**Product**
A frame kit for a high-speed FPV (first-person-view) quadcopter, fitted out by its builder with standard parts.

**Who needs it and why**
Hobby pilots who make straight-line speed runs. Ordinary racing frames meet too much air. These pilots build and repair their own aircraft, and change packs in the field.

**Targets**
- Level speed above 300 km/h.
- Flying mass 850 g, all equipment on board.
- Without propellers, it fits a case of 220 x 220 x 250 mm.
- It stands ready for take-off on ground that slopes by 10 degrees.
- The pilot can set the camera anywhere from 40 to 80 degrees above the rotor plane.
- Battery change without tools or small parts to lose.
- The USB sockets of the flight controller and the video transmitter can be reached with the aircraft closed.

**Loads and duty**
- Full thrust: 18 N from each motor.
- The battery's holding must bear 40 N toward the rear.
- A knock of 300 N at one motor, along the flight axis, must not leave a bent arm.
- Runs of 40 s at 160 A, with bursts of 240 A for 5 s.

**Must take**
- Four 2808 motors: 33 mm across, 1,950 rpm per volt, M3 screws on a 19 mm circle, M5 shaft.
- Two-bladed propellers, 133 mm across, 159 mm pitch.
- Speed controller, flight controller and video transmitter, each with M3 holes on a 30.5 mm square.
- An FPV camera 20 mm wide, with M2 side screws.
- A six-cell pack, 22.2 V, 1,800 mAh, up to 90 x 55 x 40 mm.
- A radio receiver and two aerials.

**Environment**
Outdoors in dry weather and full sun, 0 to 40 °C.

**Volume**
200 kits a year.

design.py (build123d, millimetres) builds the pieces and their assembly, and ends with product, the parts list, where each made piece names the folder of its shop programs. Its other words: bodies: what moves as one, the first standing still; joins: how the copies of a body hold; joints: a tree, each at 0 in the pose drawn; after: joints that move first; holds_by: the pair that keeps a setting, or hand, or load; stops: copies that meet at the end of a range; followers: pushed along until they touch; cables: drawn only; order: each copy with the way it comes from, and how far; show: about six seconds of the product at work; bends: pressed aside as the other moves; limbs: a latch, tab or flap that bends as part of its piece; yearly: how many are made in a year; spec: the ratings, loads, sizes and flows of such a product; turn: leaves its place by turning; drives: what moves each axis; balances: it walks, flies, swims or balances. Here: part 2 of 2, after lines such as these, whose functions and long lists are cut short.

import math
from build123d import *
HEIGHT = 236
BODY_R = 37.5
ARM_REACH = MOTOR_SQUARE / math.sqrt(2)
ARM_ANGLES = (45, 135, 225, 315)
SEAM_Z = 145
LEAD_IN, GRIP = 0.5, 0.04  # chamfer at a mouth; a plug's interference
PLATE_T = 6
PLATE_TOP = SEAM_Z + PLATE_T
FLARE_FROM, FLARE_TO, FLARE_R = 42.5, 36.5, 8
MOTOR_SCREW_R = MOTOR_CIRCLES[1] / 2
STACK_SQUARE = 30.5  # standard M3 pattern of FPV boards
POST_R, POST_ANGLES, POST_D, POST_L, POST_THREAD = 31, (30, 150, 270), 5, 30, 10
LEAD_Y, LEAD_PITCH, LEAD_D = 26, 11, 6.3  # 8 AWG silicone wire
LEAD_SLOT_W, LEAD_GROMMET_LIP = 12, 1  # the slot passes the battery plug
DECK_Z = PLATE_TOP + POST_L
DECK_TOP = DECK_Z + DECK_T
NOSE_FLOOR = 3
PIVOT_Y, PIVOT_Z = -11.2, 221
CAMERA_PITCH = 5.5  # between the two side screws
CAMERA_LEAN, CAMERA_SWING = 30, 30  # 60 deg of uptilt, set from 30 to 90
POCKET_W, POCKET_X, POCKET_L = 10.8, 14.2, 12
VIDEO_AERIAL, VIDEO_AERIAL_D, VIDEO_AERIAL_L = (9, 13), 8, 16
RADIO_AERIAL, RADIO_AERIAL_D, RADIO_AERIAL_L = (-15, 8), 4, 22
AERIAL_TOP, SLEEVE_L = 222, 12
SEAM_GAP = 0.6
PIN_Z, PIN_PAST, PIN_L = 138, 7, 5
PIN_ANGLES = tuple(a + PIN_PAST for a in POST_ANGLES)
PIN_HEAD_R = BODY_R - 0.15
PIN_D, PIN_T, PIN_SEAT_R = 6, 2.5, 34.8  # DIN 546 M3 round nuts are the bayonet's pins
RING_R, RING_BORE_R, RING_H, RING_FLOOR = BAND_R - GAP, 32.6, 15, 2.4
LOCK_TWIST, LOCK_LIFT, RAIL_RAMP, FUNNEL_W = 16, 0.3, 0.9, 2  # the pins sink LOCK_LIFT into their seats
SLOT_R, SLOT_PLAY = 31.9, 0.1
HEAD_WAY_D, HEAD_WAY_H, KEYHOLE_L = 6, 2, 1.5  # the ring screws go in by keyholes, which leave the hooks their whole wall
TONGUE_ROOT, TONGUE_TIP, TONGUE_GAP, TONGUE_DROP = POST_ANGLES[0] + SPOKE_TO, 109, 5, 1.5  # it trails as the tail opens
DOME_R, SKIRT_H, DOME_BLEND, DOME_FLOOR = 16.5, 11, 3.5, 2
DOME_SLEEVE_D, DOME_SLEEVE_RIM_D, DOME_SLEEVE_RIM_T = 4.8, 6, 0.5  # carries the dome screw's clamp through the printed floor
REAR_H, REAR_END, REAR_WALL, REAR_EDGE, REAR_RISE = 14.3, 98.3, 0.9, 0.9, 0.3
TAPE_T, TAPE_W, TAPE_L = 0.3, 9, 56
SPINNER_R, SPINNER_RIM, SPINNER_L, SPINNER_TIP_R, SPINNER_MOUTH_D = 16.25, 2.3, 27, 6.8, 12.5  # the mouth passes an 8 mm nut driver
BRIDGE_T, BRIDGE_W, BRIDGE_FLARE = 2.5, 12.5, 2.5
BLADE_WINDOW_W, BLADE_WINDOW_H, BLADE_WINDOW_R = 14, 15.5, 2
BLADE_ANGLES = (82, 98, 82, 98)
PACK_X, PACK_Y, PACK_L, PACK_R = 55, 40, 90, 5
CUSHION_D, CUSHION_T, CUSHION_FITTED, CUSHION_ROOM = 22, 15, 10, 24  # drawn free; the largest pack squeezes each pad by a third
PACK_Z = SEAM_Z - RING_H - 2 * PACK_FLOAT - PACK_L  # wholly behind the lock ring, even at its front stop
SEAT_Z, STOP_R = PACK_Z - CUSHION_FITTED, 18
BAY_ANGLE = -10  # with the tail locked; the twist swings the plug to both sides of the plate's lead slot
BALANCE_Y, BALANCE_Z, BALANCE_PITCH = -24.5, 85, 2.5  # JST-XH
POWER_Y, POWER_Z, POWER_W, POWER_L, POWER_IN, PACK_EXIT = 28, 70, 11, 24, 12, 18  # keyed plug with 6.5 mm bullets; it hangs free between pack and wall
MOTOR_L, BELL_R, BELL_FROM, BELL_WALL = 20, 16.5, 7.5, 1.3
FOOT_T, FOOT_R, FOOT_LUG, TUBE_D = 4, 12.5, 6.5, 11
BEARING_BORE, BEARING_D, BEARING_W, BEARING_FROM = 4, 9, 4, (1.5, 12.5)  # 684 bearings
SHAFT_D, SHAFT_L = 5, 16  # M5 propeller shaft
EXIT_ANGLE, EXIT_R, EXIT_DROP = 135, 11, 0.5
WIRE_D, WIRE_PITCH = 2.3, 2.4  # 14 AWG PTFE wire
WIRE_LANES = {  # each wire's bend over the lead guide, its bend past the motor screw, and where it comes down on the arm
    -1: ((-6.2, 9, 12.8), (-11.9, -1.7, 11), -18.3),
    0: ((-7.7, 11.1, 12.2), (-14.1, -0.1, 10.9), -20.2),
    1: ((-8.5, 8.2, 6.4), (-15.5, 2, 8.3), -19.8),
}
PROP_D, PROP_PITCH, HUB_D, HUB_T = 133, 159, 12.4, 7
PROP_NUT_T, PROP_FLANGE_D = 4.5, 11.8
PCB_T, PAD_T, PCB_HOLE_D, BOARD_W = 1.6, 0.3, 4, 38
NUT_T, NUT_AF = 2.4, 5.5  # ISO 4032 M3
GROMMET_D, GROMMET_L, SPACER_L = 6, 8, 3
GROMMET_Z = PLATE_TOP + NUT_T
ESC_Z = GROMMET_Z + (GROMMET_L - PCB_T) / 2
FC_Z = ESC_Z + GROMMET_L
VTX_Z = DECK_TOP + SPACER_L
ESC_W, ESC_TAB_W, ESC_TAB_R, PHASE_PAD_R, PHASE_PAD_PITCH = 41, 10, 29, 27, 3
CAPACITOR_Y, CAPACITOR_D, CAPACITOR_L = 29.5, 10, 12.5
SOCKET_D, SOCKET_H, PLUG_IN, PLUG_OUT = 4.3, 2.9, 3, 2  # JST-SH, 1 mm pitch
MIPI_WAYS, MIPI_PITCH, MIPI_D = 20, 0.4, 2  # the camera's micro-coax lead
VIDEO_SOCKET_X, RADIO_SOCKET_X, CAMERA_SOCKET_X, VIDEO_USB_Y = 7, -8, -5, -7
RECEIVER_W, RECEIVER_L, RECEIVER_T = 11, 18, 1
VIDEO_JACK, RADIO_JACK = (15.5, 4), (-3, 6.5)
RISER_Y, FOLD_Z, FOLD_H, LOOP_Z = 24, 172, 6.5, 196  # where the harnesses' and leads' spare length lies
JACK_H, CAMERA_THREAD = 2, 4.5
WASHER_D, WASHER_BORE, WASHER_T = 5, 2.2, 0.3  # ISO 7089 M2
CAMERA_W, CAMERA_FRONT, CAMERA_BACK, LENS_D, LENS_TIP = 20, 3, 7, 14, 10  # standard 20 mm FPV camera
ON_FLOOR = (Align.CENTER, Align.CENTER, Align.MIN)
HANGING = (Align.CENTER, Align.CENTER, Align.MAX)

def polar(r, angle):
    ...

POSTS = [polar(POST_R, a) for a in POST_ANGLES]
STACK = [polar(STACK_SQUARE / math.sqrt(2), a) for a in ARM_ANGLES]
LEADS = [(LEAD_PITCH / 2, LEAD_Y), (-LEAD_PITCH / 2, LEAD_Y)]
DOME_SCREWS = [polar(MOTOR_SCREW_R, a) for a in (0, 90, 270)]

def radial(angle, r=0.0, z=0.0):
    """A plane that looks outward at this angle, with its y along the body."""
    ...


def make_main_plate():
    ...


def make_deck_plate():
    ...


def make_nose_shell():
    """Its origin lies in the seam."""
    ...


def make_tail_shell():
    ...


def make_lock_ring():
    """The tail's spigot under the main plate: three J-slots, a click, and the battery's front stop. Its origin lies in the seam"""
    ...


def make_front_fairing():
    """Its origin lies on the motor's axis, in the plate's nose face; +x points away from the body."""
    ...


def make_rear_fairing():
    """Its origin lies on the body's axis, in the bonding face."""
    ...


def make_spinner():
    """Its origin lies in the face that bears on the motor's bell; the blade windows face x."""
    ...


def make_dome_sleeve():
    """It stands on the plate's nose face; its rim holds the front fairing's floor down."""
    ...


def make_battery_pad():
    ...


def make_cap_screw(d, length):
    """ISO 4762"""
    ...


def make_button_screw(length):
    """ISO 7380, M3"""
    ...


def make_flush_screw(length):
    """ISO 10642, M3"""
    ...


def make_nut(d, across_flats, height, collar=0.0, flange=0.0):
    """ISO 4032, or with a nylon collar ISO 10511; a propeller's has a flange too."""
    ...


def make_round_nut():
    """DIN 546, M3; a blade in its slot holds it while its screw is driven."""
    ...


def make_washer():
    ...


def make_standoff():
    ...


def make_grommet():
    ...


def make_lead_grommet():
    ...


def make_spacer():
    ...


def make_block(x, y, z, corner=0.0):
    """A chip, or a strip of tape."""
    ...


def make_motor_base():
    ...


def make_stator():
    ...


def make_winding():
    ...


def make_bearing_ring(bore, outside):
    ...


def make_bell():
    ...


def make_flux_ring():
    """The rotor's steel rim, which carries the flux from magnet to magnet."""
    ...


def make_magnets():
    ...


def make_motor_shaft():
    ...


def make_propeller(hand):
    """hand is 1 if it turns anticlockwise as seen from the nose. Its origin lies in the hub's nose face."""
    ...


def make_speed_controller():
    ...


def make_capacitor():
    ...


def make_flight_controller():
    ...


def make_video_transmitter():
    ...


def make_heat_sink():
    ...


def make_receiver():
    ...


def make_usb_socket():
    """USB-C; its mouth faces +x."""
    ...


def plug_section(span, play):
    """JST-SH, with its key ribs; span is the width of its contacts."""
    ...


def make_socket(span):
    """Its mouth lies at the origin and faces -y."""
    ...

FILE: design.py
def make_plug(span):
    with BuildPart() as plug:
        extrude(plug_section(span, GRIP), PLUG_IN, dir=(0, 1, 0))
        with Locations((0, 0, SOCKET_H / 2)):
            Box(span + 2, PLUG_OUT, SOCKET_H - 0.4, align=(Align.CENTER, Align.MAX, Align.CENTER))
    return plug.part


def make_aerial(d, length):
    with BuildPart() as aerial:
        Cylinder(d / 2, length, align=HANGING)
        chamfer(aerial.edges().filter_by(GeomType.CIRCLE), d / 8)
    return aerial.part


def make_camera():
    """It looks along +z; its origin lies on the pivot."""
    with BuildPart() as camera:
        with Locations((0, -CAMERA_PITCH / 2, -CAMERA_BACK)):
            Box(CAMERA_W, CAMERA_W, CAMERA_BACK + CAMERA_FRONT, align=ON_FLOOR)
        fillet(camera.edges().filter_by(Axis.Z), 2)
        with Locations((0, -CAMERA_PITCH / 2, CAMERA_FRONT)):
            Cylinder(LENS_D / 2 - 1, 2, align=ON_FLOOR)
        with Locations((0, -CAMERA_PITCH / 2, CAMERA_FRONT + 2)):
            Cylinder(LENS_D / 2, LENS_TIP - CAMERA_FRONT - 2, align=ON_FLOOR)
        chamfer(camera.edges().sort_by(Axis.Z)[-1], 0.6)
        with Locations((0, -CAMERA_PITCH / 2, LENS_TIP)):
            Hole(LENS_D / 2 - 2, 1)
        with Locations(*[Plane((side * CAMERA_W / 2, y, 0), z_dir=(side, 0, 0)) for side in (1, -1) for y in (0, -CAMERA_PITCH)]):
            Hole(1, CAMERA_THREAD)
    return camera.part


def make_battery():
    with BuildPart() as pack:
        with BuildSketch():
            RectangleRounded(PACK_X, PACK_Y, PACK_R)
        extrude(amount=PACK_L)
        fillet(pack.edges().filter_by(Axis.Z, reverse=True), 2)
        with Locations((0, PACK_Y / 2, PACK_EXIT)):  # where its leads come out
            Box(LEAD_PITCH + LEAD_D + 1, POWER_Y + LEAD_D / 2 + 0.5 - PACK_Y / 2, 8, align=(Align.CENTER, Align.MIN, Align.MAX))
        with Locations((0, -PACK_Y / 2, PACK_EXIT)):
            Box(18, 6, 8, align=(Align.CENTER, Align.MAX, Align.MAX))
    return pack.part


def power_section(inset):
    """Round at the minus pole and flat at the plus pole, which keys the plug."""
    with BuildSketch(mode=Mode.PRIVATE) as section:
        SlotCenterToCenter(LEAD_PITCH, POWER_W - 2 * inset)
        with Locations((LEAD_PITCH / 2 + POWER_W / 2 - 1 - inset, 0)):
            Rectangle(POWER_W, POWER_W, align=(Align.MIN, Align.CENTER), mode=Mode.SUBTRACT)
    return section.sketch


def make_power_plug():
    """The half on the speed controller's leads; its mouth faces -z."""
    with BuildPart() as plug:
        extrude(power_section(0), POWER_L, dir=(0, 0, 1))
        extrude(power_section(0.8), POWER_IN, dir=(0, 0, 1), mode=Mode.SUBTRACT)
    return plug.part


def make_power_socket():
    """The half on the battery's leads."""
    with BuildPart() as socket:
        extrude(power_section(0), POWER_L - POWER_IN, dir=(0, 0, -1))
        extrude(power_section(0.8 - GRIP / 2), POWER_IN, dir=(0, 0, 1))
    return socket.part


def make_balance_plug():
    """JST-XH, seven ways."""
    with BuildPart() as plug:
        Box(8 * BALANCE_PITCH, 4.1, 7.5, align=ON_FLOOR)
        with Locations((0, 0, 7.5)), GridLocations(BALANCE_PITCH, 0, 7, 1):
            Box(1, 1, 5, align=HANGING, mode=Mode.SUBTRACT)
    return plug.part


# Where things sit
FLIP = Rot(180, 0, 0)
ARMS = [Rot(0, 0, a) for a in ARM_ANGLES]
MOTORS = [arm * Pos(ARM_REACH, 0, SEAM_Z) for arm in ARMS]
SPINNERS = [Pos(*polar(ARM_REACH, a), SEAM_Z - MOTOR_L) * Rot(0, 0, b) for a, b in zip(ARM_ANGLES, BLADE_ANGLES)]
BAY = Rot(0, 0, BAY_ANGLE)  # the battery turns with the tail; its leads hang straight near the middle of the twist
CAMERA = Pos(0, PIVOT_Y, PIVOT_Z) * Rot(CAMERA_LEAN, 0, 0)
CAMERA_SCREWS = [CAMERA * Pos(side * POCKET_X, y, 0) * Rot(0, side * 90, 0) for y in (0, -CAMERA_PITCH) for side in (1, -1)]
ESC_SOCKET = Pos(0, -ESC_W / 2, ESC_Z + PCB_T)
FC_SOCKET = Pos(0, -BOARD_W / 2, FC_Z + PCB_T)
FC_VIDEO_SOCKET = Pos(VIDEO_SOCKET_X, BOARD_W / 2, FC_Z) * FLIP
FC_RADIO_SOCKET = Pos(RADIO_SOCKET_X, BOARD_W / 2, FC_Z) * FLIP
VTX_SOCKET = Pos(VIDEO_SOCKET_X, BOARD_W / 2, VTX_Z + PCB_T) * Rot(0, 0, 180)
CAMERA_SOCKET = Pos(CAMERA_SOCKET_X, BOARD_W / 2, VTX_Z + PCB_T) * Rot(0, 0, 180)

if __name__ == "__main__":
    front_fairing, rear_fairing, spinner, battery_pad = make_front_fairing(), make_rear_fairing(), make_spinner(), make_battery_pad()
    motor_base, stator, winding, bell, magnets, shaft = make_motor_base(), make_stator(), make_winding(), make_bell(), make_magnets(), make_motor_shaft()
    flux_ring, outer_ring, inner_ring = make_flux_ring(), make_bearing_ring(5.8, BEARING_D), make_bearing_ring(BEARING_BORE, 5.6)
    right_propeller, left_propeller = make_propeller(-1), make_propeller(1)
    m3x12, m3x10, m2x8 = make_cap_screw(3, 12), make_cap_screw(3, 10), make_cap_screw(2, 8)
    stack_screw, ring_screw, video_screw, lock_screw = make_button_screw(30), make_button_screw(16), make_button_screw(12), make_flush_screw(PIN_L)
    nut, stack_nut, propeller_nut = make_nut(3, NUT_AF, NUT_T), make_nut(3, NUT_AF, NUT_T, 1.6), make_nut(SHAFT_D, 8, PROP_NUT_T, 1.5, PROP_FLANGE_D)
    standoff, grommet, spacer, tape = make_standoff(), make_grommet(), make_spacer(), make_block(TAPE_L, TAPE_W, TAPE_T)
    round_nut, washer, dome_sleeve = make_round_nut(), make_washer(), make_dome_sleeve()
    transistor, driver, sensor = make_block(6, 5, 1), make_block(4, 4, 0.9), make_block(3, 3, 0.9)
    usb_socket, socket_8, socket_6, socket_4 = make_usb_socket(), make_socket(8), make_socket(6), make_socket(4)
    plug_8, plug_6, plug_4 = make_plug(8), make_plug(6), make_plug(4)
    assembly = Compound(children=[
        Pos(0, 0, SEAM_Z) * make_main_plate(),  # Main plate-1
        Pos(0, 0, DECK_Z) * make_deck_plate(),  # Deck plate-1
        Pos(0, 0, SEAM_Z) * make_nose_shell(),  # Nose shell-1
        Pos(0, 0, 0) * make_tail_shell(),  # Tail shell-1
        Pos(0, 0, SEAM_Z) * make_lock_ring(),  # Lock ring-1
        *[motor * Pos(0, 0, PLATE_T) * front_fairing for motor in MOTORS],  # Front fairing
        *[arm * Pos(0, 0, SEAM_Z - TAPE_T) * rear_fairing for arm in ARMS],  # Rear fairing
        *[arm * Pos(REAR_END - 1 - TAPE_L / 2, 0, SEAM_Z - TAPE_T) * tape for arm in ARMS],  # Fairing tape
        *[place * spinner for place in SPINNERS],  # Spinner
        *[Pos(0, 0, z) * battery_pad for z in (PACK_Z + PACK_L + CUSHION_FITTED - CUSHION_T, SEAT_Z)],  # Battery pad
        Pos(0, 0, SEAM_Z) * make_lead_grommet(),  # Lead grommet-1
        *[Pos(*p, PLATE_TOP) * standoff for p in POSTS],  # Standoff
        *[Pos(*p, DECK_TOP + NOSE_FLOOR) * m3x12 for p in POSTS],  # Nose screw
        *[Pos(*p, SEAM_Z - RING_FLOOR) * FLIP * ring_screw for p in POSTS],  # Ring screw
        *[radial(a, PIN_HEAD_R, PIN_Z).location * lock_screw for a in PIN_ANGLES],  # Lock screw
        *[radial(a, PIN_SEAT_R, PIN_Z).location * FLIP * round_nut for a in PIN_ANGLES],  # Lock nut
        *[motor * motor_base for motor in MOTORS],  # Motor base
        *[motor * stator for motor in MOTORS],  # Stator
        *[motor * winding for motor in MOTORS],  # Winding
        *[motor * Pos(0, 0, -z) * outer_ring for motor in MOTORS for z in BEARING_FROM],  # Bearing outer ring
        *[motor * Pos(0, 0, -z) * inner_ring for motor in MOTORS for z in BEARING_FROM],  # Bearing inner ring
        *[motor * bell for motor in MOTORS],  # Bell
        *[motor * flux_ring for motor in MOTORS],  # Flux ring
        *[motor * magnets for motor in MOTORS],  # Magnet ring
        *[motor * shaft for motor in MOTORS],  # Motor shaft
        *[motor * Pos(*p, PLATE_T) * dome_sleeve for motor in MOTORS for p in DOME_SCREWS],  # Dome sleeve
        *[motor * Pos(*p, PLATE_T + DOME_FLOOR + DOME_SLEEVE_RIM_T) * m3x12 for motor in MOTORS for p in DOME_SCREWS],  # Dome screw
        *[motor * Pos(-MOTOR_SCREW_R, 0, PLATE_T) * m3x10 for motor in MOTORS],  # Motor screw
        *[place * Pos(0, 0, -BRIDGE_T) * right_propeller for place in SPINNERS[::2]],  # Clockwise propeller
        *[place * Pos(0, 0, -BRIDGE_T) * left_propeller for place in SPINNERS[1::2]],  # Anticlockwise propeller
        *[place * Pos(0, 0, -BRIDGE_T - HUB_T) * FLIP * propeller_nut for place in SPINNERS],  # Propeller nut
        *[Pos(*p, SEAM_Z) * FLIP * stack_screw for p in STACK],  # Stack screw
        *[Pos(*p, PLATE_TOP) * nut for p in STACK],  # Plate nut
        *[Pos(*p, GROMMET_Z) * grommet for p in STACK],  # Lower grommet
        *[Pos(*p, GROMMET_Z + GROMMET_L) * grommet for p in STACK],  # Upper grommet
        *[Pos(*p, GROMMET_Z + 2 * GROMMET_L) * stack_nut for p in STACK],  # Stack nut
        Pos(0, 0, ESC_Z) * make_speed_controller(),  # Speed controller-1
        *[Pos(x, y, z) * transistor for z in (ESC_Z + PCB_T, ESC_Z - 1) for x in (-16.5, -9.5, 9.5, 16.5) for y in (-6.5, 0, 6.5)],  # Transistor
        *[Pos(x, y, ESC_Z + PCB_T) * driver for x in (-2.8, 2.8) for y in (-9, -3, 3, 9)],  # Driver chip
        Pos(0, CAPACITOR_Y, ESC_Z + PCB_T) * make_capacitor(),  # Capacitor-1
        ESC_SOCKET * socket_8,  # Signal socket-1
        Pos(0, 0, FC_Z) * make_flight_controller(),  # Flight controller-1
        Pos(0, 0, FC_Z + PCB_T) * make_block(10, 10, 1.4, 0.5),  # Processor-1
        Pos(-12, -7, FC_Z + PCB_T) * make_block(9.7, 4.4, 1),  # Display chip-1
        *[Pos(x, y, FC_Z + PCB_T) * sensor for x, y in ((-10, 4), (10, -8.5))],  # Sensor chip
        Pos(BOARD_W / 2 + 1, 0, FC_Z + PCB_T) * usb_socket,  # Controller USB socket-1
        FC_SOCKET * socket_8,  # Drive socket-1
        FC_VIDEO_SOCKET * socket_6,  # Video socket-1
        FC_RADIO_SOCKET * socket_4,  # Radio socket-1
        *[place * plug_8 for place in (ESC_SOCKET, FC_SOCKET)],  # Drive plug
        *[place * plug_6 for place in (FC_VIDEO_SOCKET, VTX_SOCKET)],  # Video plug
        FC_RADIO_SOCKET * plug_4,  # Radio plug-1
        Pos(0, 0, VTX_Z) * make_video_transmitter(),  # Video transmitter-1
        Pos(0, -1, VTX_Z + PCB_T) * make_heat_sink(),  # Heat sink-1
        Pos(-BOARD_W / 2 - 1, VIDEO_USB_Y, VTX_Z + PCB_T) * Rot(0, 0, 180) * usb_socket,  # Transmitter USB socket-1
        VTX_SOCKET * socket_6,  # Transmitter socket-1
        CAMERA_SOCKET * make_socket(MIPI_WAYS * MIPI_PITCH),  # Camera socket-1
        CAMERA_SOCKET * make_plug(MIPI_WAYS * MIPI_PITCH),  # Camera plug-1
        *[Pos(*p, DECK_Z) * FLIP * video_screw for p in STACK],  # Transmitter screw
        *[Pos(*p, DECK_TOP) * spacer for p in STACK],  # Spacer
        *[Pos(*p, VTX_Z + PCB_T) * stack_nut for p in STACK],  # Transmitter nut
        Pos(0, 0, DECK_Z - TAPE_T) * make_block(RECEIVER_W, RECEIVER_L, TAPE_T),  # Receiver tape-1
        Pos(0, 0, DECK_Z - TAPE_T) * make_receiver(),  # Receiver-1
        Pos(*VIDEO_AERIAL, AERIAL_TOP) * make_aerial(VIDEO_AERIAL_D, VIDEO_AERIAL_L),  # Video aerial-1
        Pos(*RADIO_AERIAL, AERIAL_TOP) * make_aerial(RADIO_AERIAL_D, RADIO_AERIAL_L),  # Radio aerial-1
        CAMERA * make_camera(),  # Camera-1
        *[place * washer for place in CAMERA_SCREWS],  # Camera washer
        *[place * Pos(0, 0, WASHER_T) * m2x8 for place in CAMERA_SCREWS],  # Camera screw
        BAY * Pos(0, 0, PACK_Z) * make_battery(),  # Battery-1
        BAY * Pos(0, POWER_Y, POWER_Z) * make_power_plug(),  # Battery plug-1
        BAY * Pos(0, POWER_Y, POWER_Z) * make_power_socket(),  # Battery socket-1
        BAY * Pos(0, BALANCE_Y, BALANCE_Z) * make_balance_plug(),  # Balance plug-1
    ])


def copies(name, first, last=None):
    """Copies 1 to first, or first to last."""
    return [f"{name}-{k}" for k in (range(first, last + 1) if last else range(1, first + 1))]


def tapped(d, pitch, start, end, male=False):
    return {"male": male, "d": d, "pitch": pitch, "from": list(start), "to": list(end)}


def made(folder, material, finish):
    return {"folder": folder, "material": material, "finish": finish}


def bought(name, material, finish, grams, **more):
    return {"bought": name, "material": material, "finish": finish, "grams": grams, **more}


def at(place, x=0.0, y=0.0, z=0.0):
    return (place * Pos(x, y, z)).position


def cable(d, colour, corners, radius=None, body="frame", first_body=None):
    """A cable along straight runs between these corners, each rounded to the radius."""
    radius = radius or 3.3 * d
    corners = [Vector(c) for c in corners]
    runs = [(b - a).normalized() for a, b in zip(corners, corners[1:])]
    points = [(corners[0], runs[0])]
    for corner, before, after in zip(corners[1:], runs, runs[1:]):
        half = math.radians(before.get_angle(after)) / 2
        points += [
            (corner - before * radius * math.tan(half), before),
            (corner + (after - before).normalized() * radius * (1 / math.cos(half) - 1), (before + after).normalized()),
            (corner + after * radius * math.tan(half), after),
        ]
    points.append((corners[-1], runs[-1]))
    points = [p for k, p in enumerate(points) if k in (0, len(points) - 1) or min((p[0] - points[k - 1][0]).length, (p[0] - points[-1][0]).length) > d / 10]
    return {"d": d, "finish": f"{colour} rubber", "through": [[body if k else first_body or body, list(p), list(way)] for k, (p, way) in enumerate(points)]}


def phase_wire(motor, lane):
    """From the motor's lead guide round the pad, along the arm under the front fairing, and up onto the speed controller's top face."""
    first, second, landing = WIRE_LANES[lane]
    side, spread = WIRE_PITCH * lane, PHASE_PAD_PITCH * lane
    level, pad = PLATE_T + WIRE_D / 2 + 0.1, ESC_Z + PCB_T + PAD_T + WIRE_D / 2 - SEAM_Z
    corners = [
        (*first[:2], -EXIT_DROP), first, second, (landing, side, level), (FLARE_TO - ARM_REACH, side, level),
        (ESC_TAB_R + 2 - ARM_REACH, spread, pad), (PHASE_PAD_R - ARM_REACH, spread, pad)]
    return cable(WIRE_D, "black", [at(motor, *c) for c in corners], 3 * WIRE_D)


def pin(socket, ways, k, out=-PLUG_OUT - 1):
    """Where wire k is crimped in the plug of this socket, or a point that far out of the plug."""
    return at(socket, k - (ways - 1) / 2, -PLUG_OUT - out, SOCKET_H / 2)


def folded(socket, ways, k, back):
    """Wire k from the flight controller, folded once under the deck, so that the nose lifts clear of the plugs."""
    start = pin(socket, ways, k)
    return [start, *[(start.X, y, z) for y, z in ((RISER_Y, start.Z), (RISER_Y, FOLD_Z), (back, FOLD_Z), (back, FOLD_Z + FOLD_H))]]


def battery_lead(colour, x, y):
    """Straight down through the grommet, and on to the plug in an easy S that takes up the tail's twist."""
    through = [["frame", [x, y, z], DOWN] for z in (ESC_Z - PAD_T, SEAM_Z - LEAD_GROMMET_LIP)]
    return {"d": LEAD_D, "finish": f"{colour} rubber", "through": [*through, ["tail", list(at(BAY, x, POWER_Y, POWER_Z + POWER_L)), DOWN]]}


MOTOR_UNIT = "brushless outrunner motor 2808, 1950 rpm/V, 6S, 60 A peak, 0.2 mm laminations, knurled seat, 14 AWG PTFE leads"
ESC_UNIT = "4-in-1 speed controller 60 A, 3-6S, 30.5 mm, with current limit and 35 V capacitor"
FC_UNIT = "flight controller 30.5 mm with gyro, barometer, 5 V and 9 V 2 A outputs"
VTX_UNIT = "digital video transmitter 5.8 GHz, 30.5 mm, MIPI input, 9 V 0.6 A"
POWER_UNIT = "keyed battery plug with 6.5 mm bullets, 200 A, 240 A for 5 s"
PRINT, ANODISED = "#2b2b2d plastic", "#232426 anodised"
PLATE_STOCK = "aluminium 7075-T6"
UP, DOWN = [0, 0, 1], [0, 0, -1]
ROTORS = range(1, 5)
HANDS = (-1, 1, -1, 1)
PROPELLERS = ("Clockwise propeller-1", "Anticlockwise propeller-1", "Clockwise propeller-2", "Anticlockwise propeller-2")
FIXED = [[f"Motor base-{k}", f"Stator-{k}", f"Winding-{k}", *copies("Bearing outer ring", 2 * k - 1, 2 * k)] for k in ROTORS]
TURNING = [[f"Bell-{k}", f"Flux ring-{k}", f"Magnet ring-{k}", f"Motor shaft-{k}", *copies("Bearing inner ring", 2 * k - 1, 2 * k)] for k in ROTORS]
ESC_PARTS = ["Speed controller-1", *copies("Transistor", 24), *copies("Driver chip", 8), "Capacitor-1", "Signal socket-1"]
FC_PARTS = ["Flight controller-1", "Processor-1", "Display chip-1", *copies("Sensor chip", 2), "Controller USB socket-1", "Drive socket-1", "Video socket-1", "Radio socket-1"]
VTX_PARTS = ["Video transmitter-1", "Heat sink-1", "Transmitter USB socket-1", "Transmitter socket-1", "Camera socket-1"]
OUTWARD = [[*polar(1, a), 0] for a in PIN_ANGLES]

product = {
    "name": "High-speed FPV quadcopter",
    "yearly": 200,
    "pieces": {
        "Main plate": made("main_plate", "carbon fibre laminate", "#232426 plastic"),  # woven, its fibres along the arms, at least 550 MPa in bending
        "Deck plate": made("deck_plate", PLATE_STOCK, ANODISED),
        "Nose shell": made("nose_shell", "ASA", PRINT),
        "Tail shell": made("tail_shell", "ASA", PRINT),
        "Lock ring": made("lock_ring", "PA12", PRINT),
        "Front fairing": made("front_fairing", "ASA", PRINT),
        "Rear fairing": made("rear_fairing", "ASA", PRINT),
        "Spinner": made("spinner", "PA12", PRINT),
        "Battery pad": made("battery_pad", "foam", "dark grey rubber"),
        "Dome sleeve": made("dome_sleeve", PLATE_STOCK, ANODISED),
        "Fairing tape": bought("double-sided foam tape 9 x 56 x 0.3", "foam", "black rubber", 0.1),
        "Receiver tape": bought("double-sided foam tape 11 x 18 x 0.3", "foam", "black rubber", 0.1),
        "Standoff": bought("knurled round standoff M3 x 30", "aluminium 6061-T6", "black paint", 1.2, threads=[tapped(3, 0.5, (0, 0, 0), (0, 0, POST_THREAD)), tapped(3, 0.5, (0, 0, POST_L), (0, 0, POST_L - POST_THREAD))]),
        "Nose screw": {"bought": "ISO4762 M3x12 with low-strength nylon thread lock patch", "finish": "blackened steel"},  # it lets go before the ring screw does
        "Dome screw": {"bought": "ISO4762 M3x12 with nylon thread lock patch", "finish": "blackened steel"},  # 0.6 N m, like the motor screw; its sleeve carries the clamp to the plate
        "Motor screw": {"bought": "ISO4762 M3x10 with nylon thread lock patch", "finish": "blackened steel"},
        "Ring screw": {"bought": "ISO7380 M3x16 with high-strength thread lock patch", "finish": "blackened steel"},
        "Stack screw": {"bought": "ISO7380 M3x30", "finish": "blackened steel"},
        "Transmitter screw": {"bought": "ISO7380 M3x12", "finish": "blackened steel"},
        "Lock screw": {"bought": f"ISO10642 M3x{PIN_L}", "finish": "stainless steel"},
        "Camera screw": {"bought": "ISO4762 M2x8 with nylon thread lock patch", "finish": "stainless steel"},
        "Camera washer": {"bought": "ISO7089 M2", "finish": "stainless steel"},
        "Lock nut": bought("slotted round nut DIN 546 M3 with nylon thread lock patch", "stainless steel 304", "stainless steel", 0.4, threads=[tapped(3, 0.5, (0, 0, 0), (0, 0, PIN_T))]),  # only snug, 0.15 N m
        "Plate nut": {"bought": "ISO4032 M3 with thread lock patch", "finish": "blackened steel"},
        "Transmitter nut": {"bought": "ISO10511 M3", "finish": "blackened steel"},
        "Stack nut": {"bought": "ISO10511 M3", "finish": "blackened steel"},
        "Propeller nut": bought("flanged nylon-insert lock nut M5, for propellers", "cold-heading steel C10C", "blackened steel", 1.8, threads=[tapped(SHAFT_D, 0.8, (0, 0, 0), (0, 0, PROP_NUT_T))]),  # 1.2 N m clamps with 1.2 kN; the peak torque needs 0.3
        "Lower grommet": bought("stack grommet M3 x 8", "silicone", "#c8c81e rubber", 0.2),
        "Upper grommet": bought("stack grommet M3 x 8, black", "silicone", "black rubber", 0.2),
        "Lead grommet": bought("slit oval cable grommet, slot 23 x 12, two bores 6.4, panel 6", "silicone", "black rubber", 1.6),
        "Spacer": bought("nylon spacer M3 x 3", "PA6", "black plastic", 0.1),
        "Motor base": bought(MOTOR_UNIT, "aluminium 7075-T6", "black paint", 5.5, threads=[tapped(3, 0.5, (*polar(MOTOR_SCREW_R, a), 0), (*polar(MOTOR_SCREW_R, a), -FOOT_T)) for a in (0, 90, 180, 270)]),
        "Stator": bought(MOTOR_UNIT, "electrical steel M270-35A", "dark grey paint", 16),
        "Winding": bought(MOTOR_UNIT, "copper", "copper", 13),
        "Bearing outer ring": bought(MOTOR_UNIT, "bearing steel 100Cr6", "steel", 0.7),
        "Bearing inner ring": bought(MOTOR_UNIT, "bearing steel 100Cr6", "steel", 0.3),

        "Bell": bought(MOTOR_UNIT, "aluminium 7075-T6", "black paint", 3.2),
        "Flux ring": bought(MOTOR_UNIT, "mild steel S235", "black paint", 7.8),
        "Magnet ring": bought(MOTOR_UNIT, "sintered steel", "steel", 4.5),
        "Motor shaft": bought(MOTOR_UNIT, "alloy steel 42CrMo4", "steel", 4.5, threads=[tapped(SHAFT_D, 0.8, (0, 0, -MOTOR_L - 4), (0, 0, -MOTOR_L - SHAFT_L), male=True)]),
        "Clockwise propeller": bought("propeller 5.25 x 6.25, two blades, glass-filled nylon, clockwise", "PA6-GF30", "dark grey plastic", 3),
        "Anticlockwise propeller": bought("propeller 5.25 x 6.25, two blades, glass-filled nylon, anticlockwise", "PA6-GF30", "dark grey plastic", 3),
        "Speed controller": bought(ESC_UNIT, "FR4", "#1c6b3a plastic", 12),
        "Transistor": bought(ESC_UNIT, "bakelite", "black plastic", 0.1),
        "Driver chip": bought(ESC_UNIT, "bakelite", "black plastic", 0.05),
        "Capacitor": bought(ESC_UNIT, "aluminium 1050-H14", "aluminium", 2),
        "Signal socket": bought(ESC_UNIT, "PA6", "white plastic", 0.2),
        "Flight controller": bought(FC_UNIT, "FR4", "#2f8f55 plastic", 6.5),
        "Processor": bought(FC_UNIT, "bakelite", "black plastic", 0.4),
        "Display chip": bought(FC_UNIT, "bakelite", "black plastic", 0.1),
        "Sensor chip": bought(FC_UNIT, "bakelite", "black plastic", 0.05),
        "Controller USB socket": bought(FC_UNIT, "stainless steel 304", "steel", 0.6),
        "Drive socket": bought(FC_UNIT, "PA6", "white plastic", 0.2),
        "Video socket": bought(FC_UNIT, "PA6", "white plastic", 0.2),
        "Radio socket": bought(FC_UNIT, "PA6", "white plastic", 0.1),
        "Drive plug": bought("JST-SH plug, 8 ways", "PA6", "white plastic", 0.1),
        "Video plug": bought("JST-SH plug, 6 ways", "PA6", "white plastic", 0.1),
        "Radio plug": bought("JST-SH plug, 4 ways", "PA6", "white plastic", 0.1),
        "Video transmitter": bought(VTX_UNIT, "FR4", "black plastic", 9),
        "Heat sink": bought(VTX_UNIT, "aluminium 6063-T6", "dark grey paint", 5),
        "Transmitter USB socket": bought(VTX_UNIT, "stainless steel 304", "steel", 0.6),
        "Transmitter socket": bought(VTX_UNIT, "PA6", "white plastic", 0.2),
        "Camera socket": bought(VTX_UNIT, "PA6", "white plastic", 0.1),
        "Camera plug": bought(f"micro-coax plug, {MIPI_WAYS} ways", "PA6", "white plastic", 0.1),
        "Receiver": bought("radio receiver 2.4 GHz, 5 V 0.1 A", "FR4", "#1c3f8c plastic", 0.7),
        "Video aerial": bought("antenna 5.8 GHz with U.FL lead", "ABS", "black plastic", 1.5),
        "Radio aerial": bought("antenna 2.4 GHz with U.FL lead", "ABS", "black plastic", 0.7),
        "Camera": bought("digital FPV camera 20 mm, MIPI, 155 deg lens, brass M2 inserts", "ABS", "black plastic", 9, threads=[tapped(2, 0.4, (side * CAMERA_W / 2, y, 0), (side * (CAMERA_W / 2 - CAMERA_THREAD), y, 0)) for side in (1, -1) for y in (0, -CAMERA_PITCH)]),
        "Battery": bought("lithium polymer pack 6S 22.2 V 1800 mAh 150C", "PVC", "#30343c plastic", 285),  # six pouch cells in a PVC sleeve; its two plugs come on its leads
        "Balance plug": bought("JST-XH plug, 7 ways", "PA6", "white plastic", 0.6),
        "Battery plug": bought(f"{POWER_UNIT}, male", "PA6", "#e8b80e plastic", 9),
        "Battery socket": bought(f"{POWER_UNIT}, female", "PA6", "#e8b80e plastic", 9),
    },
    "bodies": {
        "frame": ["Main plate-1"],
        **{f"rotor {k}": [*TURNING[k - 1], f"Spinner-{k}", PROPELLERS[k - 1], f"Propeller nut-{k}"] for k in ROTORS},
        "camera": ["Camera-1", *copies("Camera screw", 4), *copies("Camera washer", 4)],
        "tail": ["Tail shell-1", *copies("Lock screw", 3), *copies("Lock nut", 3), "Battery pad-2", "Battery-1", "Balance plug-1", "Battery socket-1", "Battery plug-1"],
    },
    "joins": [
        *[[f"Fairing tape-{k}", other, "glue"] for k in ROTORS for other in ("Main plate-1", f"Rear fairing-{k}")],
        ["Receiver tape-1", "Deck plate-1", "glue"],
        ["Receiver tape-1", "Receiver-1", "glue"],
        ["Battery pad-1", "Lock ring-1", "glue"],
        ["Battery pad-2", "Tail shell-1", "glue"],
        ["Video aerial-1", "Nose shell-1", "glue"],
        ["Radio aerial-1", "Nose shell-1", "glue"],
        # The plugs hold by their ribs and sprung contacts, and pull out by hand
        ["Drive plug-1", "Signal socket-1", "press"],
        ["Drive plug-2", "Drive socket-1", "press"],
        ["Video plug-1", "Video socket-1", "press"],
        ["Video plug-2", "Transmitter socket-1", "press"],
        ["Radio plug-1", "Radio socket-1", "press"],
        ["Camera plug-1", "Camera socket-1", "press"],
        ["Battery socket-1", "Battery plug-1", "press"],
    ],
    "joints": [
        *[{"name": f"rotor {k}", "type": "hinge", "on": "frame", "moves": f"rotor {k}", "at": list(at(MOTORS[k - 1], z=-MOTOR_L / 2)), "axis": UP} for k in ROTORS],
        {"name": "camera tilt", "type": "hinge", "on": "frame", "moves": "camera", "at": [0, PIVOT_Y, PIVOT_Z], "axis": [1, 0, 0], "range": [-CAMERA_SWING, CAMERA_SWING], "holds_by": ["Camera washer-1", "Nose shell-1"]},
        # The tail is pushed up against the pads to lift its pins out of their seats, and then turned; at the end of its twist it pulls off
        {"name": "tail lock", "type": "turn-slide", "on": "frame", "moves": "tail", "at": [0, 0, PIN_Z], "axis": UP, "range": {"turn": [0, LOCK_TWIST], "slide": [0, SEAM_GAP]},
         "after": {"tail lock.slide": LOCK_LIFT}, "holds_by": ["Lock ring-1", "Tail shell-1"]},
    ],
    "stops": [
        *[{"joint": "tail lock.turn", "at": end, "between": ["Lock nut-1", "Lock ring-1"]} for end in (0, LOCK_TWIST)],
        {"joint": "tail lock.slide", "at": 0, "between": ["Lock nut-1", "Lock ring-1"]},
        {"joint": "tail lock.slide", "at": SEAM_GAP, "between": ["Tail shell-1", "Main plate-1"]},
        *[{"joint": "camera tilt", "at": end, "between": ["Camera screw-3", "Nose shell-1"]} for end in (-CAMERA_SWING, CAMERA_SWING)],
    ],
    "limbs": [{"name": "click", "of": "Lock ring-1", "box": [[polar(RING_R + 1, TONGUE_TIP)[0], polar(RING_BORE_R - 1, TONGUE_TIP)[1], -RING_H - 1], [polar(SLOT_R - 1, TONGUE_ROOT)[0], BODY_R, 0]],
               "at": [*polar((RING_BORE_R + RING_R) / 2, TONGUE_ROOT + 2), -(RING_H + TONGUE_DROP) / 2], "axis": UP, "range": [0, 3]}],  # the tongue bends along its whole length
    "bends": [["Battery pad-1", "Battery-1"]],
    "followers": [{"joint": "click", "between": ["click", "Tail shell-1"], "toward": -1}],
    # Each motor gives 4.9 mN m an ampere: 40 A in full airflow and 60 A at its peak; 43,300 rpm unloaded at 22.2 V, about 37,000 with its propeller.
    "drives": [{"joint": f"rotor {k}", "by": [f"Stator-{k}", f"Bell-{k}"], "rated": 0.19, "peak": 0.29, "speed": 43300 * 6, "brake": False} for k in ROTORS],
    "balances": True,
    # Rails
    #   Battery, 22.2 V (25.2 V full), 160 A in a speed run: pack (270 A), plug (200 A, and 240 A for 5 s), two 8 AWG leads, speed controller and its capacitor.
    #     The speed controller's shunt holds the sum of its channels to 200 A and passes the peak of 240 A for 5 s. A whole pack, 40 s at 160 A, warms the leads by about 45 K.
    #     The pack has no fuse or cut-off board: the flight controller warns of low voltage, and it is charged outside by its balance plug.
    #   Battery, 0.6 A: speed controller, drive harness, flight controller.
    #   9 V, 0.6 A: flight controller, video harness, video transmitter, which feeds the camera over its 20-way micro-coax lead.
    #   5 V, 0.1 A: flight controller, radio harness, receiver.
    # Motors 1 to 4: one 60 A channel of the speed controller each, by three 14 AWG PTFE phase wires, which lie on the arm and warm by 35 K at most in one pack at 40 A (50 K at 60 A).
    #   They have no brake or encoder; the channel reads the back voltage.
    # Drive harness: battery, ground, four throttle lines, current and telemetry. Gyro and barometer sit on the flight controller.
    # Video harness: 9 V, ground and two serial lines.
    # Stop: the radio's arm switch or the failsafe cuts all four channels; the battery plug isolates.
    "cables": [
        *[phase_wire(motor, lane) for motor in MOTORS for lane in (-1, 0, 1)],
        *[battery_lead(colour, *place) for colour, place in zip(("red", "black"), LEADS)],
        *[cable(LEAD_D, colour, [at(BAY, x, POWER_Y, z) for z in (PACK_Z + PACK_EXIT, POWER_Z + POWER_IN - POWER_L)], body="tail") for colour, (x, _) in zip(("red", "black"), LEADS)],
        *[cable(1.2, "black" if k else "red", [at(BAY, (k - 3) * BALANCE_PITCH, BALANCE_Y, z) for z in (PACK_Z + PACK_EXIT, BALANCE_Z)], body="tail") for k in range(7)],
        *[cable(0.8, colour, [pin(ESC_SOCKET, 8, k), pin(ESC_SOCKET, 8, k, 4.5), pin(FC_SOCKET, 8, k, 6), pin(FC_SOCKET, 8, k)], 3.8)
          for k, colour in enumerate(("red", "black", "orange", "white", "grey", "blue", "green", "yellow"))],
        *[cable(0.8, colour, [*folded(FC_VIDEO_SOCKET, 6, k, -13), (pin(FC_VIDEO_SOCKET, 6, k).X, RISER_Y, FOLD_Z + FOLD_H), pin(VTX_SOCKET, 6, 5 - k, 3), pin(VTX_SOCKET, 6, 5 - k)])
          for k, colour in zip(range(2, 6), ("red", "black", "yellow", "white"))],
        *[cable(0.8, colour, [*folded(FC_RADIO_SOCKET, 4, k, -20), (2 * k - 3, 1 - RECEIVER_L / 2, DECK_Z - TAPE_T - RECEIVER_T - 0.4)]) for k, colour in enumerate(("red", "black", "white", "grey"))],
        # The aerials' and the camera's leads lie in loops, so that they are plugged in before the nose goes over the deck.
        cable(1.1, "black", [(*VIDEO_JACK, VTX_Z + PCB_T + JACK_H), *[(*p, LOOP_Z) for p in (VIDEO_JACK, (15, -20), (4, -20), VIDEO_AERIAL)], (*VIDEO_AERIAL, AERIAL_TOP - VIDEO_AERIAL_L)]),
        cable(1.1, "black", [(RADIO_JACK[0] - 1.3, RADIO_JACK[1], DECK_Z - 2.4), (-23, 3, DECK_Z - 2.4), *[(*p, LOOP_Z - 1) for p in ((-23, 3), (-23, -17), (-13, -17), RADIO_AERIAL)], (*RADIO_AERIAL, AERIAL_TOP - RADIO_AERIAL_L)]),
        cable(MIPI_D, "black", [*[at(CAMERA, 0, -CAMERA_PITCH / 2, -CAMERA_BACK - out) for out in (0, 12)], *[(*p, LOOP_Z + 6) for p in ((19, -4), (19, 21), (CAMERA_SOCKET_X, 28))], pin(CAMERA_SOCKET, 1, 0, 7), pin(CAMERA_SOCKET, 1, 0)], 3 * MIPI_D, first_body="camera"),
    ],
    "order": [
        {"put": ["Main plate-1"]},
        {"put": copies("Stack screw", 4), "from": DOWN, "travel": 35},
        {"put": copies("Plate nut", 4), "from": UP, "travel": 30},
        {"group": "speed controller", "steps": [{"put": ESC_PARTS}, {"put": copies("Lower grommet", 4), "from": UP, "travel": 10}]},  # grommets are squeezed into their holes
        {"put": ["@speed controller"], "from": UP, "travel": 30},  # it comes with its battery leads and their plug, which drops through the plate's slot
        {"put": ["Lead grommet-1"], "from": DOWN, "travel": 12},
        *[{"put": FIXED[k] + TURNING[k], "from": DOWN, "travel": 20} for k in range(4)],
        {"put": copies("Motor screw", 4), "from": UP, "travel": 15},
        {"put": copies("Front fairing", 4), "from": UP, "travel": 20},
        {"put": copies("Dome sleeve", 12), "from": UP, "travel": 30},
        {"put": copies("Dome screw", 12), "from": UP, "travel": 30},  # then the phase wires are soldered from above
        {"put": copies("Fairing tape", 4), "from": DOWN, "travel": 30},
        {"put": copies("Rear fairing", 4), "from": DOWN, "travel": 30},
        {"put": ["Drive plug-1"], "from": [0, -1, 0], "travel": 10},
        {"group": "flight controller", "steps": [{"put": FC_PARTS}, {"put": copies("Upper grommet", 4), "from": UP, "travel": 10}, {"put": ["Drive plug-2"], "from": [0, -1, 0], "travel": 10}, {"put": ["Video plug-1", "Radio plug-1"], "from": [0, 1, 0], "travel": 10}]},
        {"put": ["@flight controller"], "from": UP, "travel": 25},
        {"put": copies("Stack nut", 4), "from": UP, "travel": 12},
        {"group": "lock ring", "steps": [{"put": ["Lock ring-1"]}, *[{"put": [f"Ring screw-{k + 1}"], "path": [[*polar(-KEYHOLE_L, a), 0], [0, 0, -30]]} for k, a in enumerate(POST_ANGLES)]]},
        {"put": ["@lock ring"], "from": DOWN, "travel": 25},
        {"put": copies("Standoff", 3), "from": UP, "travel": 15},  # each is gripped by its knurl, in the open, while its screw is driven from below
        {"group": "deck", "steps": [
            {"put": ["Deck plate-1"]},
            {"put": copies("Transmitter screw", 4), "from": DOWN, "travel": 15},
            {"put": copies("Spacer", 4), "from": UP, "travel": 12},
            {"put": VTX_PARTS, "from": UP, "travel": 12},
            {"put": copies("Transmitter nut", 4), "from": UP, "travel": 12},
            {"put": ["Video plug-2", "Camera plug-1"], "from": [0, 1, 0], "travel": 10},
            {"put": ["Receiver tape-1"], "from": DOWN, "travel": 10},
            {"put": ["Receiver-1"], "from": DOWN, "travel": 10},
        ]},
        {"put": ["@deck"], "from": UP, "travel": 15},
        {"group": "nose", "steps": [
            {"put": ["Nose shell-1"]},
            {"put": ["Video aerial-1", "Radio aerial-1"], "from": DOWN, "travel": 85},
            {"put": ["Camera-1"], "from": DOWN, "travel": 95},
            *[{"put": [f"{name}-{k}", f"{name}-{k + 2}"], "from": [side, 0, 0], "travel": 25} for name in ("Camera washer", "Camera screw") for k, side in ((1, 1), (2, -1))],
        ]},
        {"put": ["@nose"], "from": UP, "travel": 60},
        {"put": copies("Nose screw", 3), "from": UP, "travel": 50},
        *[step for k in ROTORS for step in (
            {"group": f"propeller {k}", "steps": [{"put": [f"Spinner-{k}"]}, {"put": [PROPELLERS[k - 1]], "path": [[0, 0, (BRIDGE_T + HUB_T - BLADE_WINDOW_H) / 2], [*polar(PROP_D / 2 + SPINNER_R + 2, BLADE_ANGLES[k - 1]), 0]]}]},
            {"put": [f"@propeller {k}"], "from": DOWN, "travel": 25},
        )],
        {"put": copies("Propeller nut", 4), "from": DOWN, "travel": 25},
        {"put": ["Battery pad-1"], "from": DOWN, "travel": 20},
        {"group": "tail", "steps": [
            {"put": ["Tail shell-1"]},
            {"put": ["Battery pad-2"], "from": UP, "travel": 120},
            *[{"put": [f"Lock screw-{k + 1}"], "from": OUTWARD[k], "travel": 10} for k in range(3)],
            *[{"put": [f"Lock nut-{k + 1}"], "from": [-v for v in OUTWARD[k]], "travel": 10} for k in range(3)],
            {"put": ["Battery-1"], "from": UP, "travel": 115},
            {"put": ["Balance plug-1", "Battery socket-1"], "from": UP, "travel": 85},
            {"put": ["Battery plug-1"], "from": UP, "travel": 70},  # it hangs on the speed controller's leads, and is plugged in before the pack slides down the rails
        ]},
        {"put": ["@tail"], "turn": {"at": [0, 0, PIN_Z], "axis": UP, "angle": LOCK_TWIST}, "from": DOWN, "travel": 30},
    ],
    "show": [
        {"move": {"tail lock.slide": LOCK_LIFT}, "seconds": 0.1},
        {"move": {"tail lock.turn": LOCK_TWIST}, "seconds": 0.4},
        {"move": {"tail lock.turn": 0}, "seconds": 0.4},
        {"move": {"tail lock.slide": 0}, "seconds": 0.1},
        {"move": {"camera tilt": CAMERA_SWING}, "seconds": 0.8},
        {"move": {"camera tilt": -CAMERA_SWING}, "seconds": 1},
        {"move": {f"rotor {k}": 720 * HANDS[k - 1] for k in ROTORS}, "seconds": 1.5},
        {"move": {f"rotor {k}": 3600 * HANDS[k - 1] for k in ROTORS}, "seconds": 3, "steady": True},
    ],
    "spec": {
        "grams": 850,
        "size": [None, None, HEIGHT],
        "volts": 22.2,
        "mates": [["Main plate-1", f"holes {STACK_SQUARE}"], ["Deck plate-1", f"holes {STACK_SQUARE}"]],
        "loads": [
            *[{"on": f"Motor base-{k}", "newtons": 18, "way": UP} for k in ROTORS],  # each rotor's full thrust
            {"on": "Tail shell-1", "newtons": 40, "way": DOWN, "at": [0, 0, SEAT_Z]},  # the battery at full thrust, and the tail's drag
        ],
    },
}
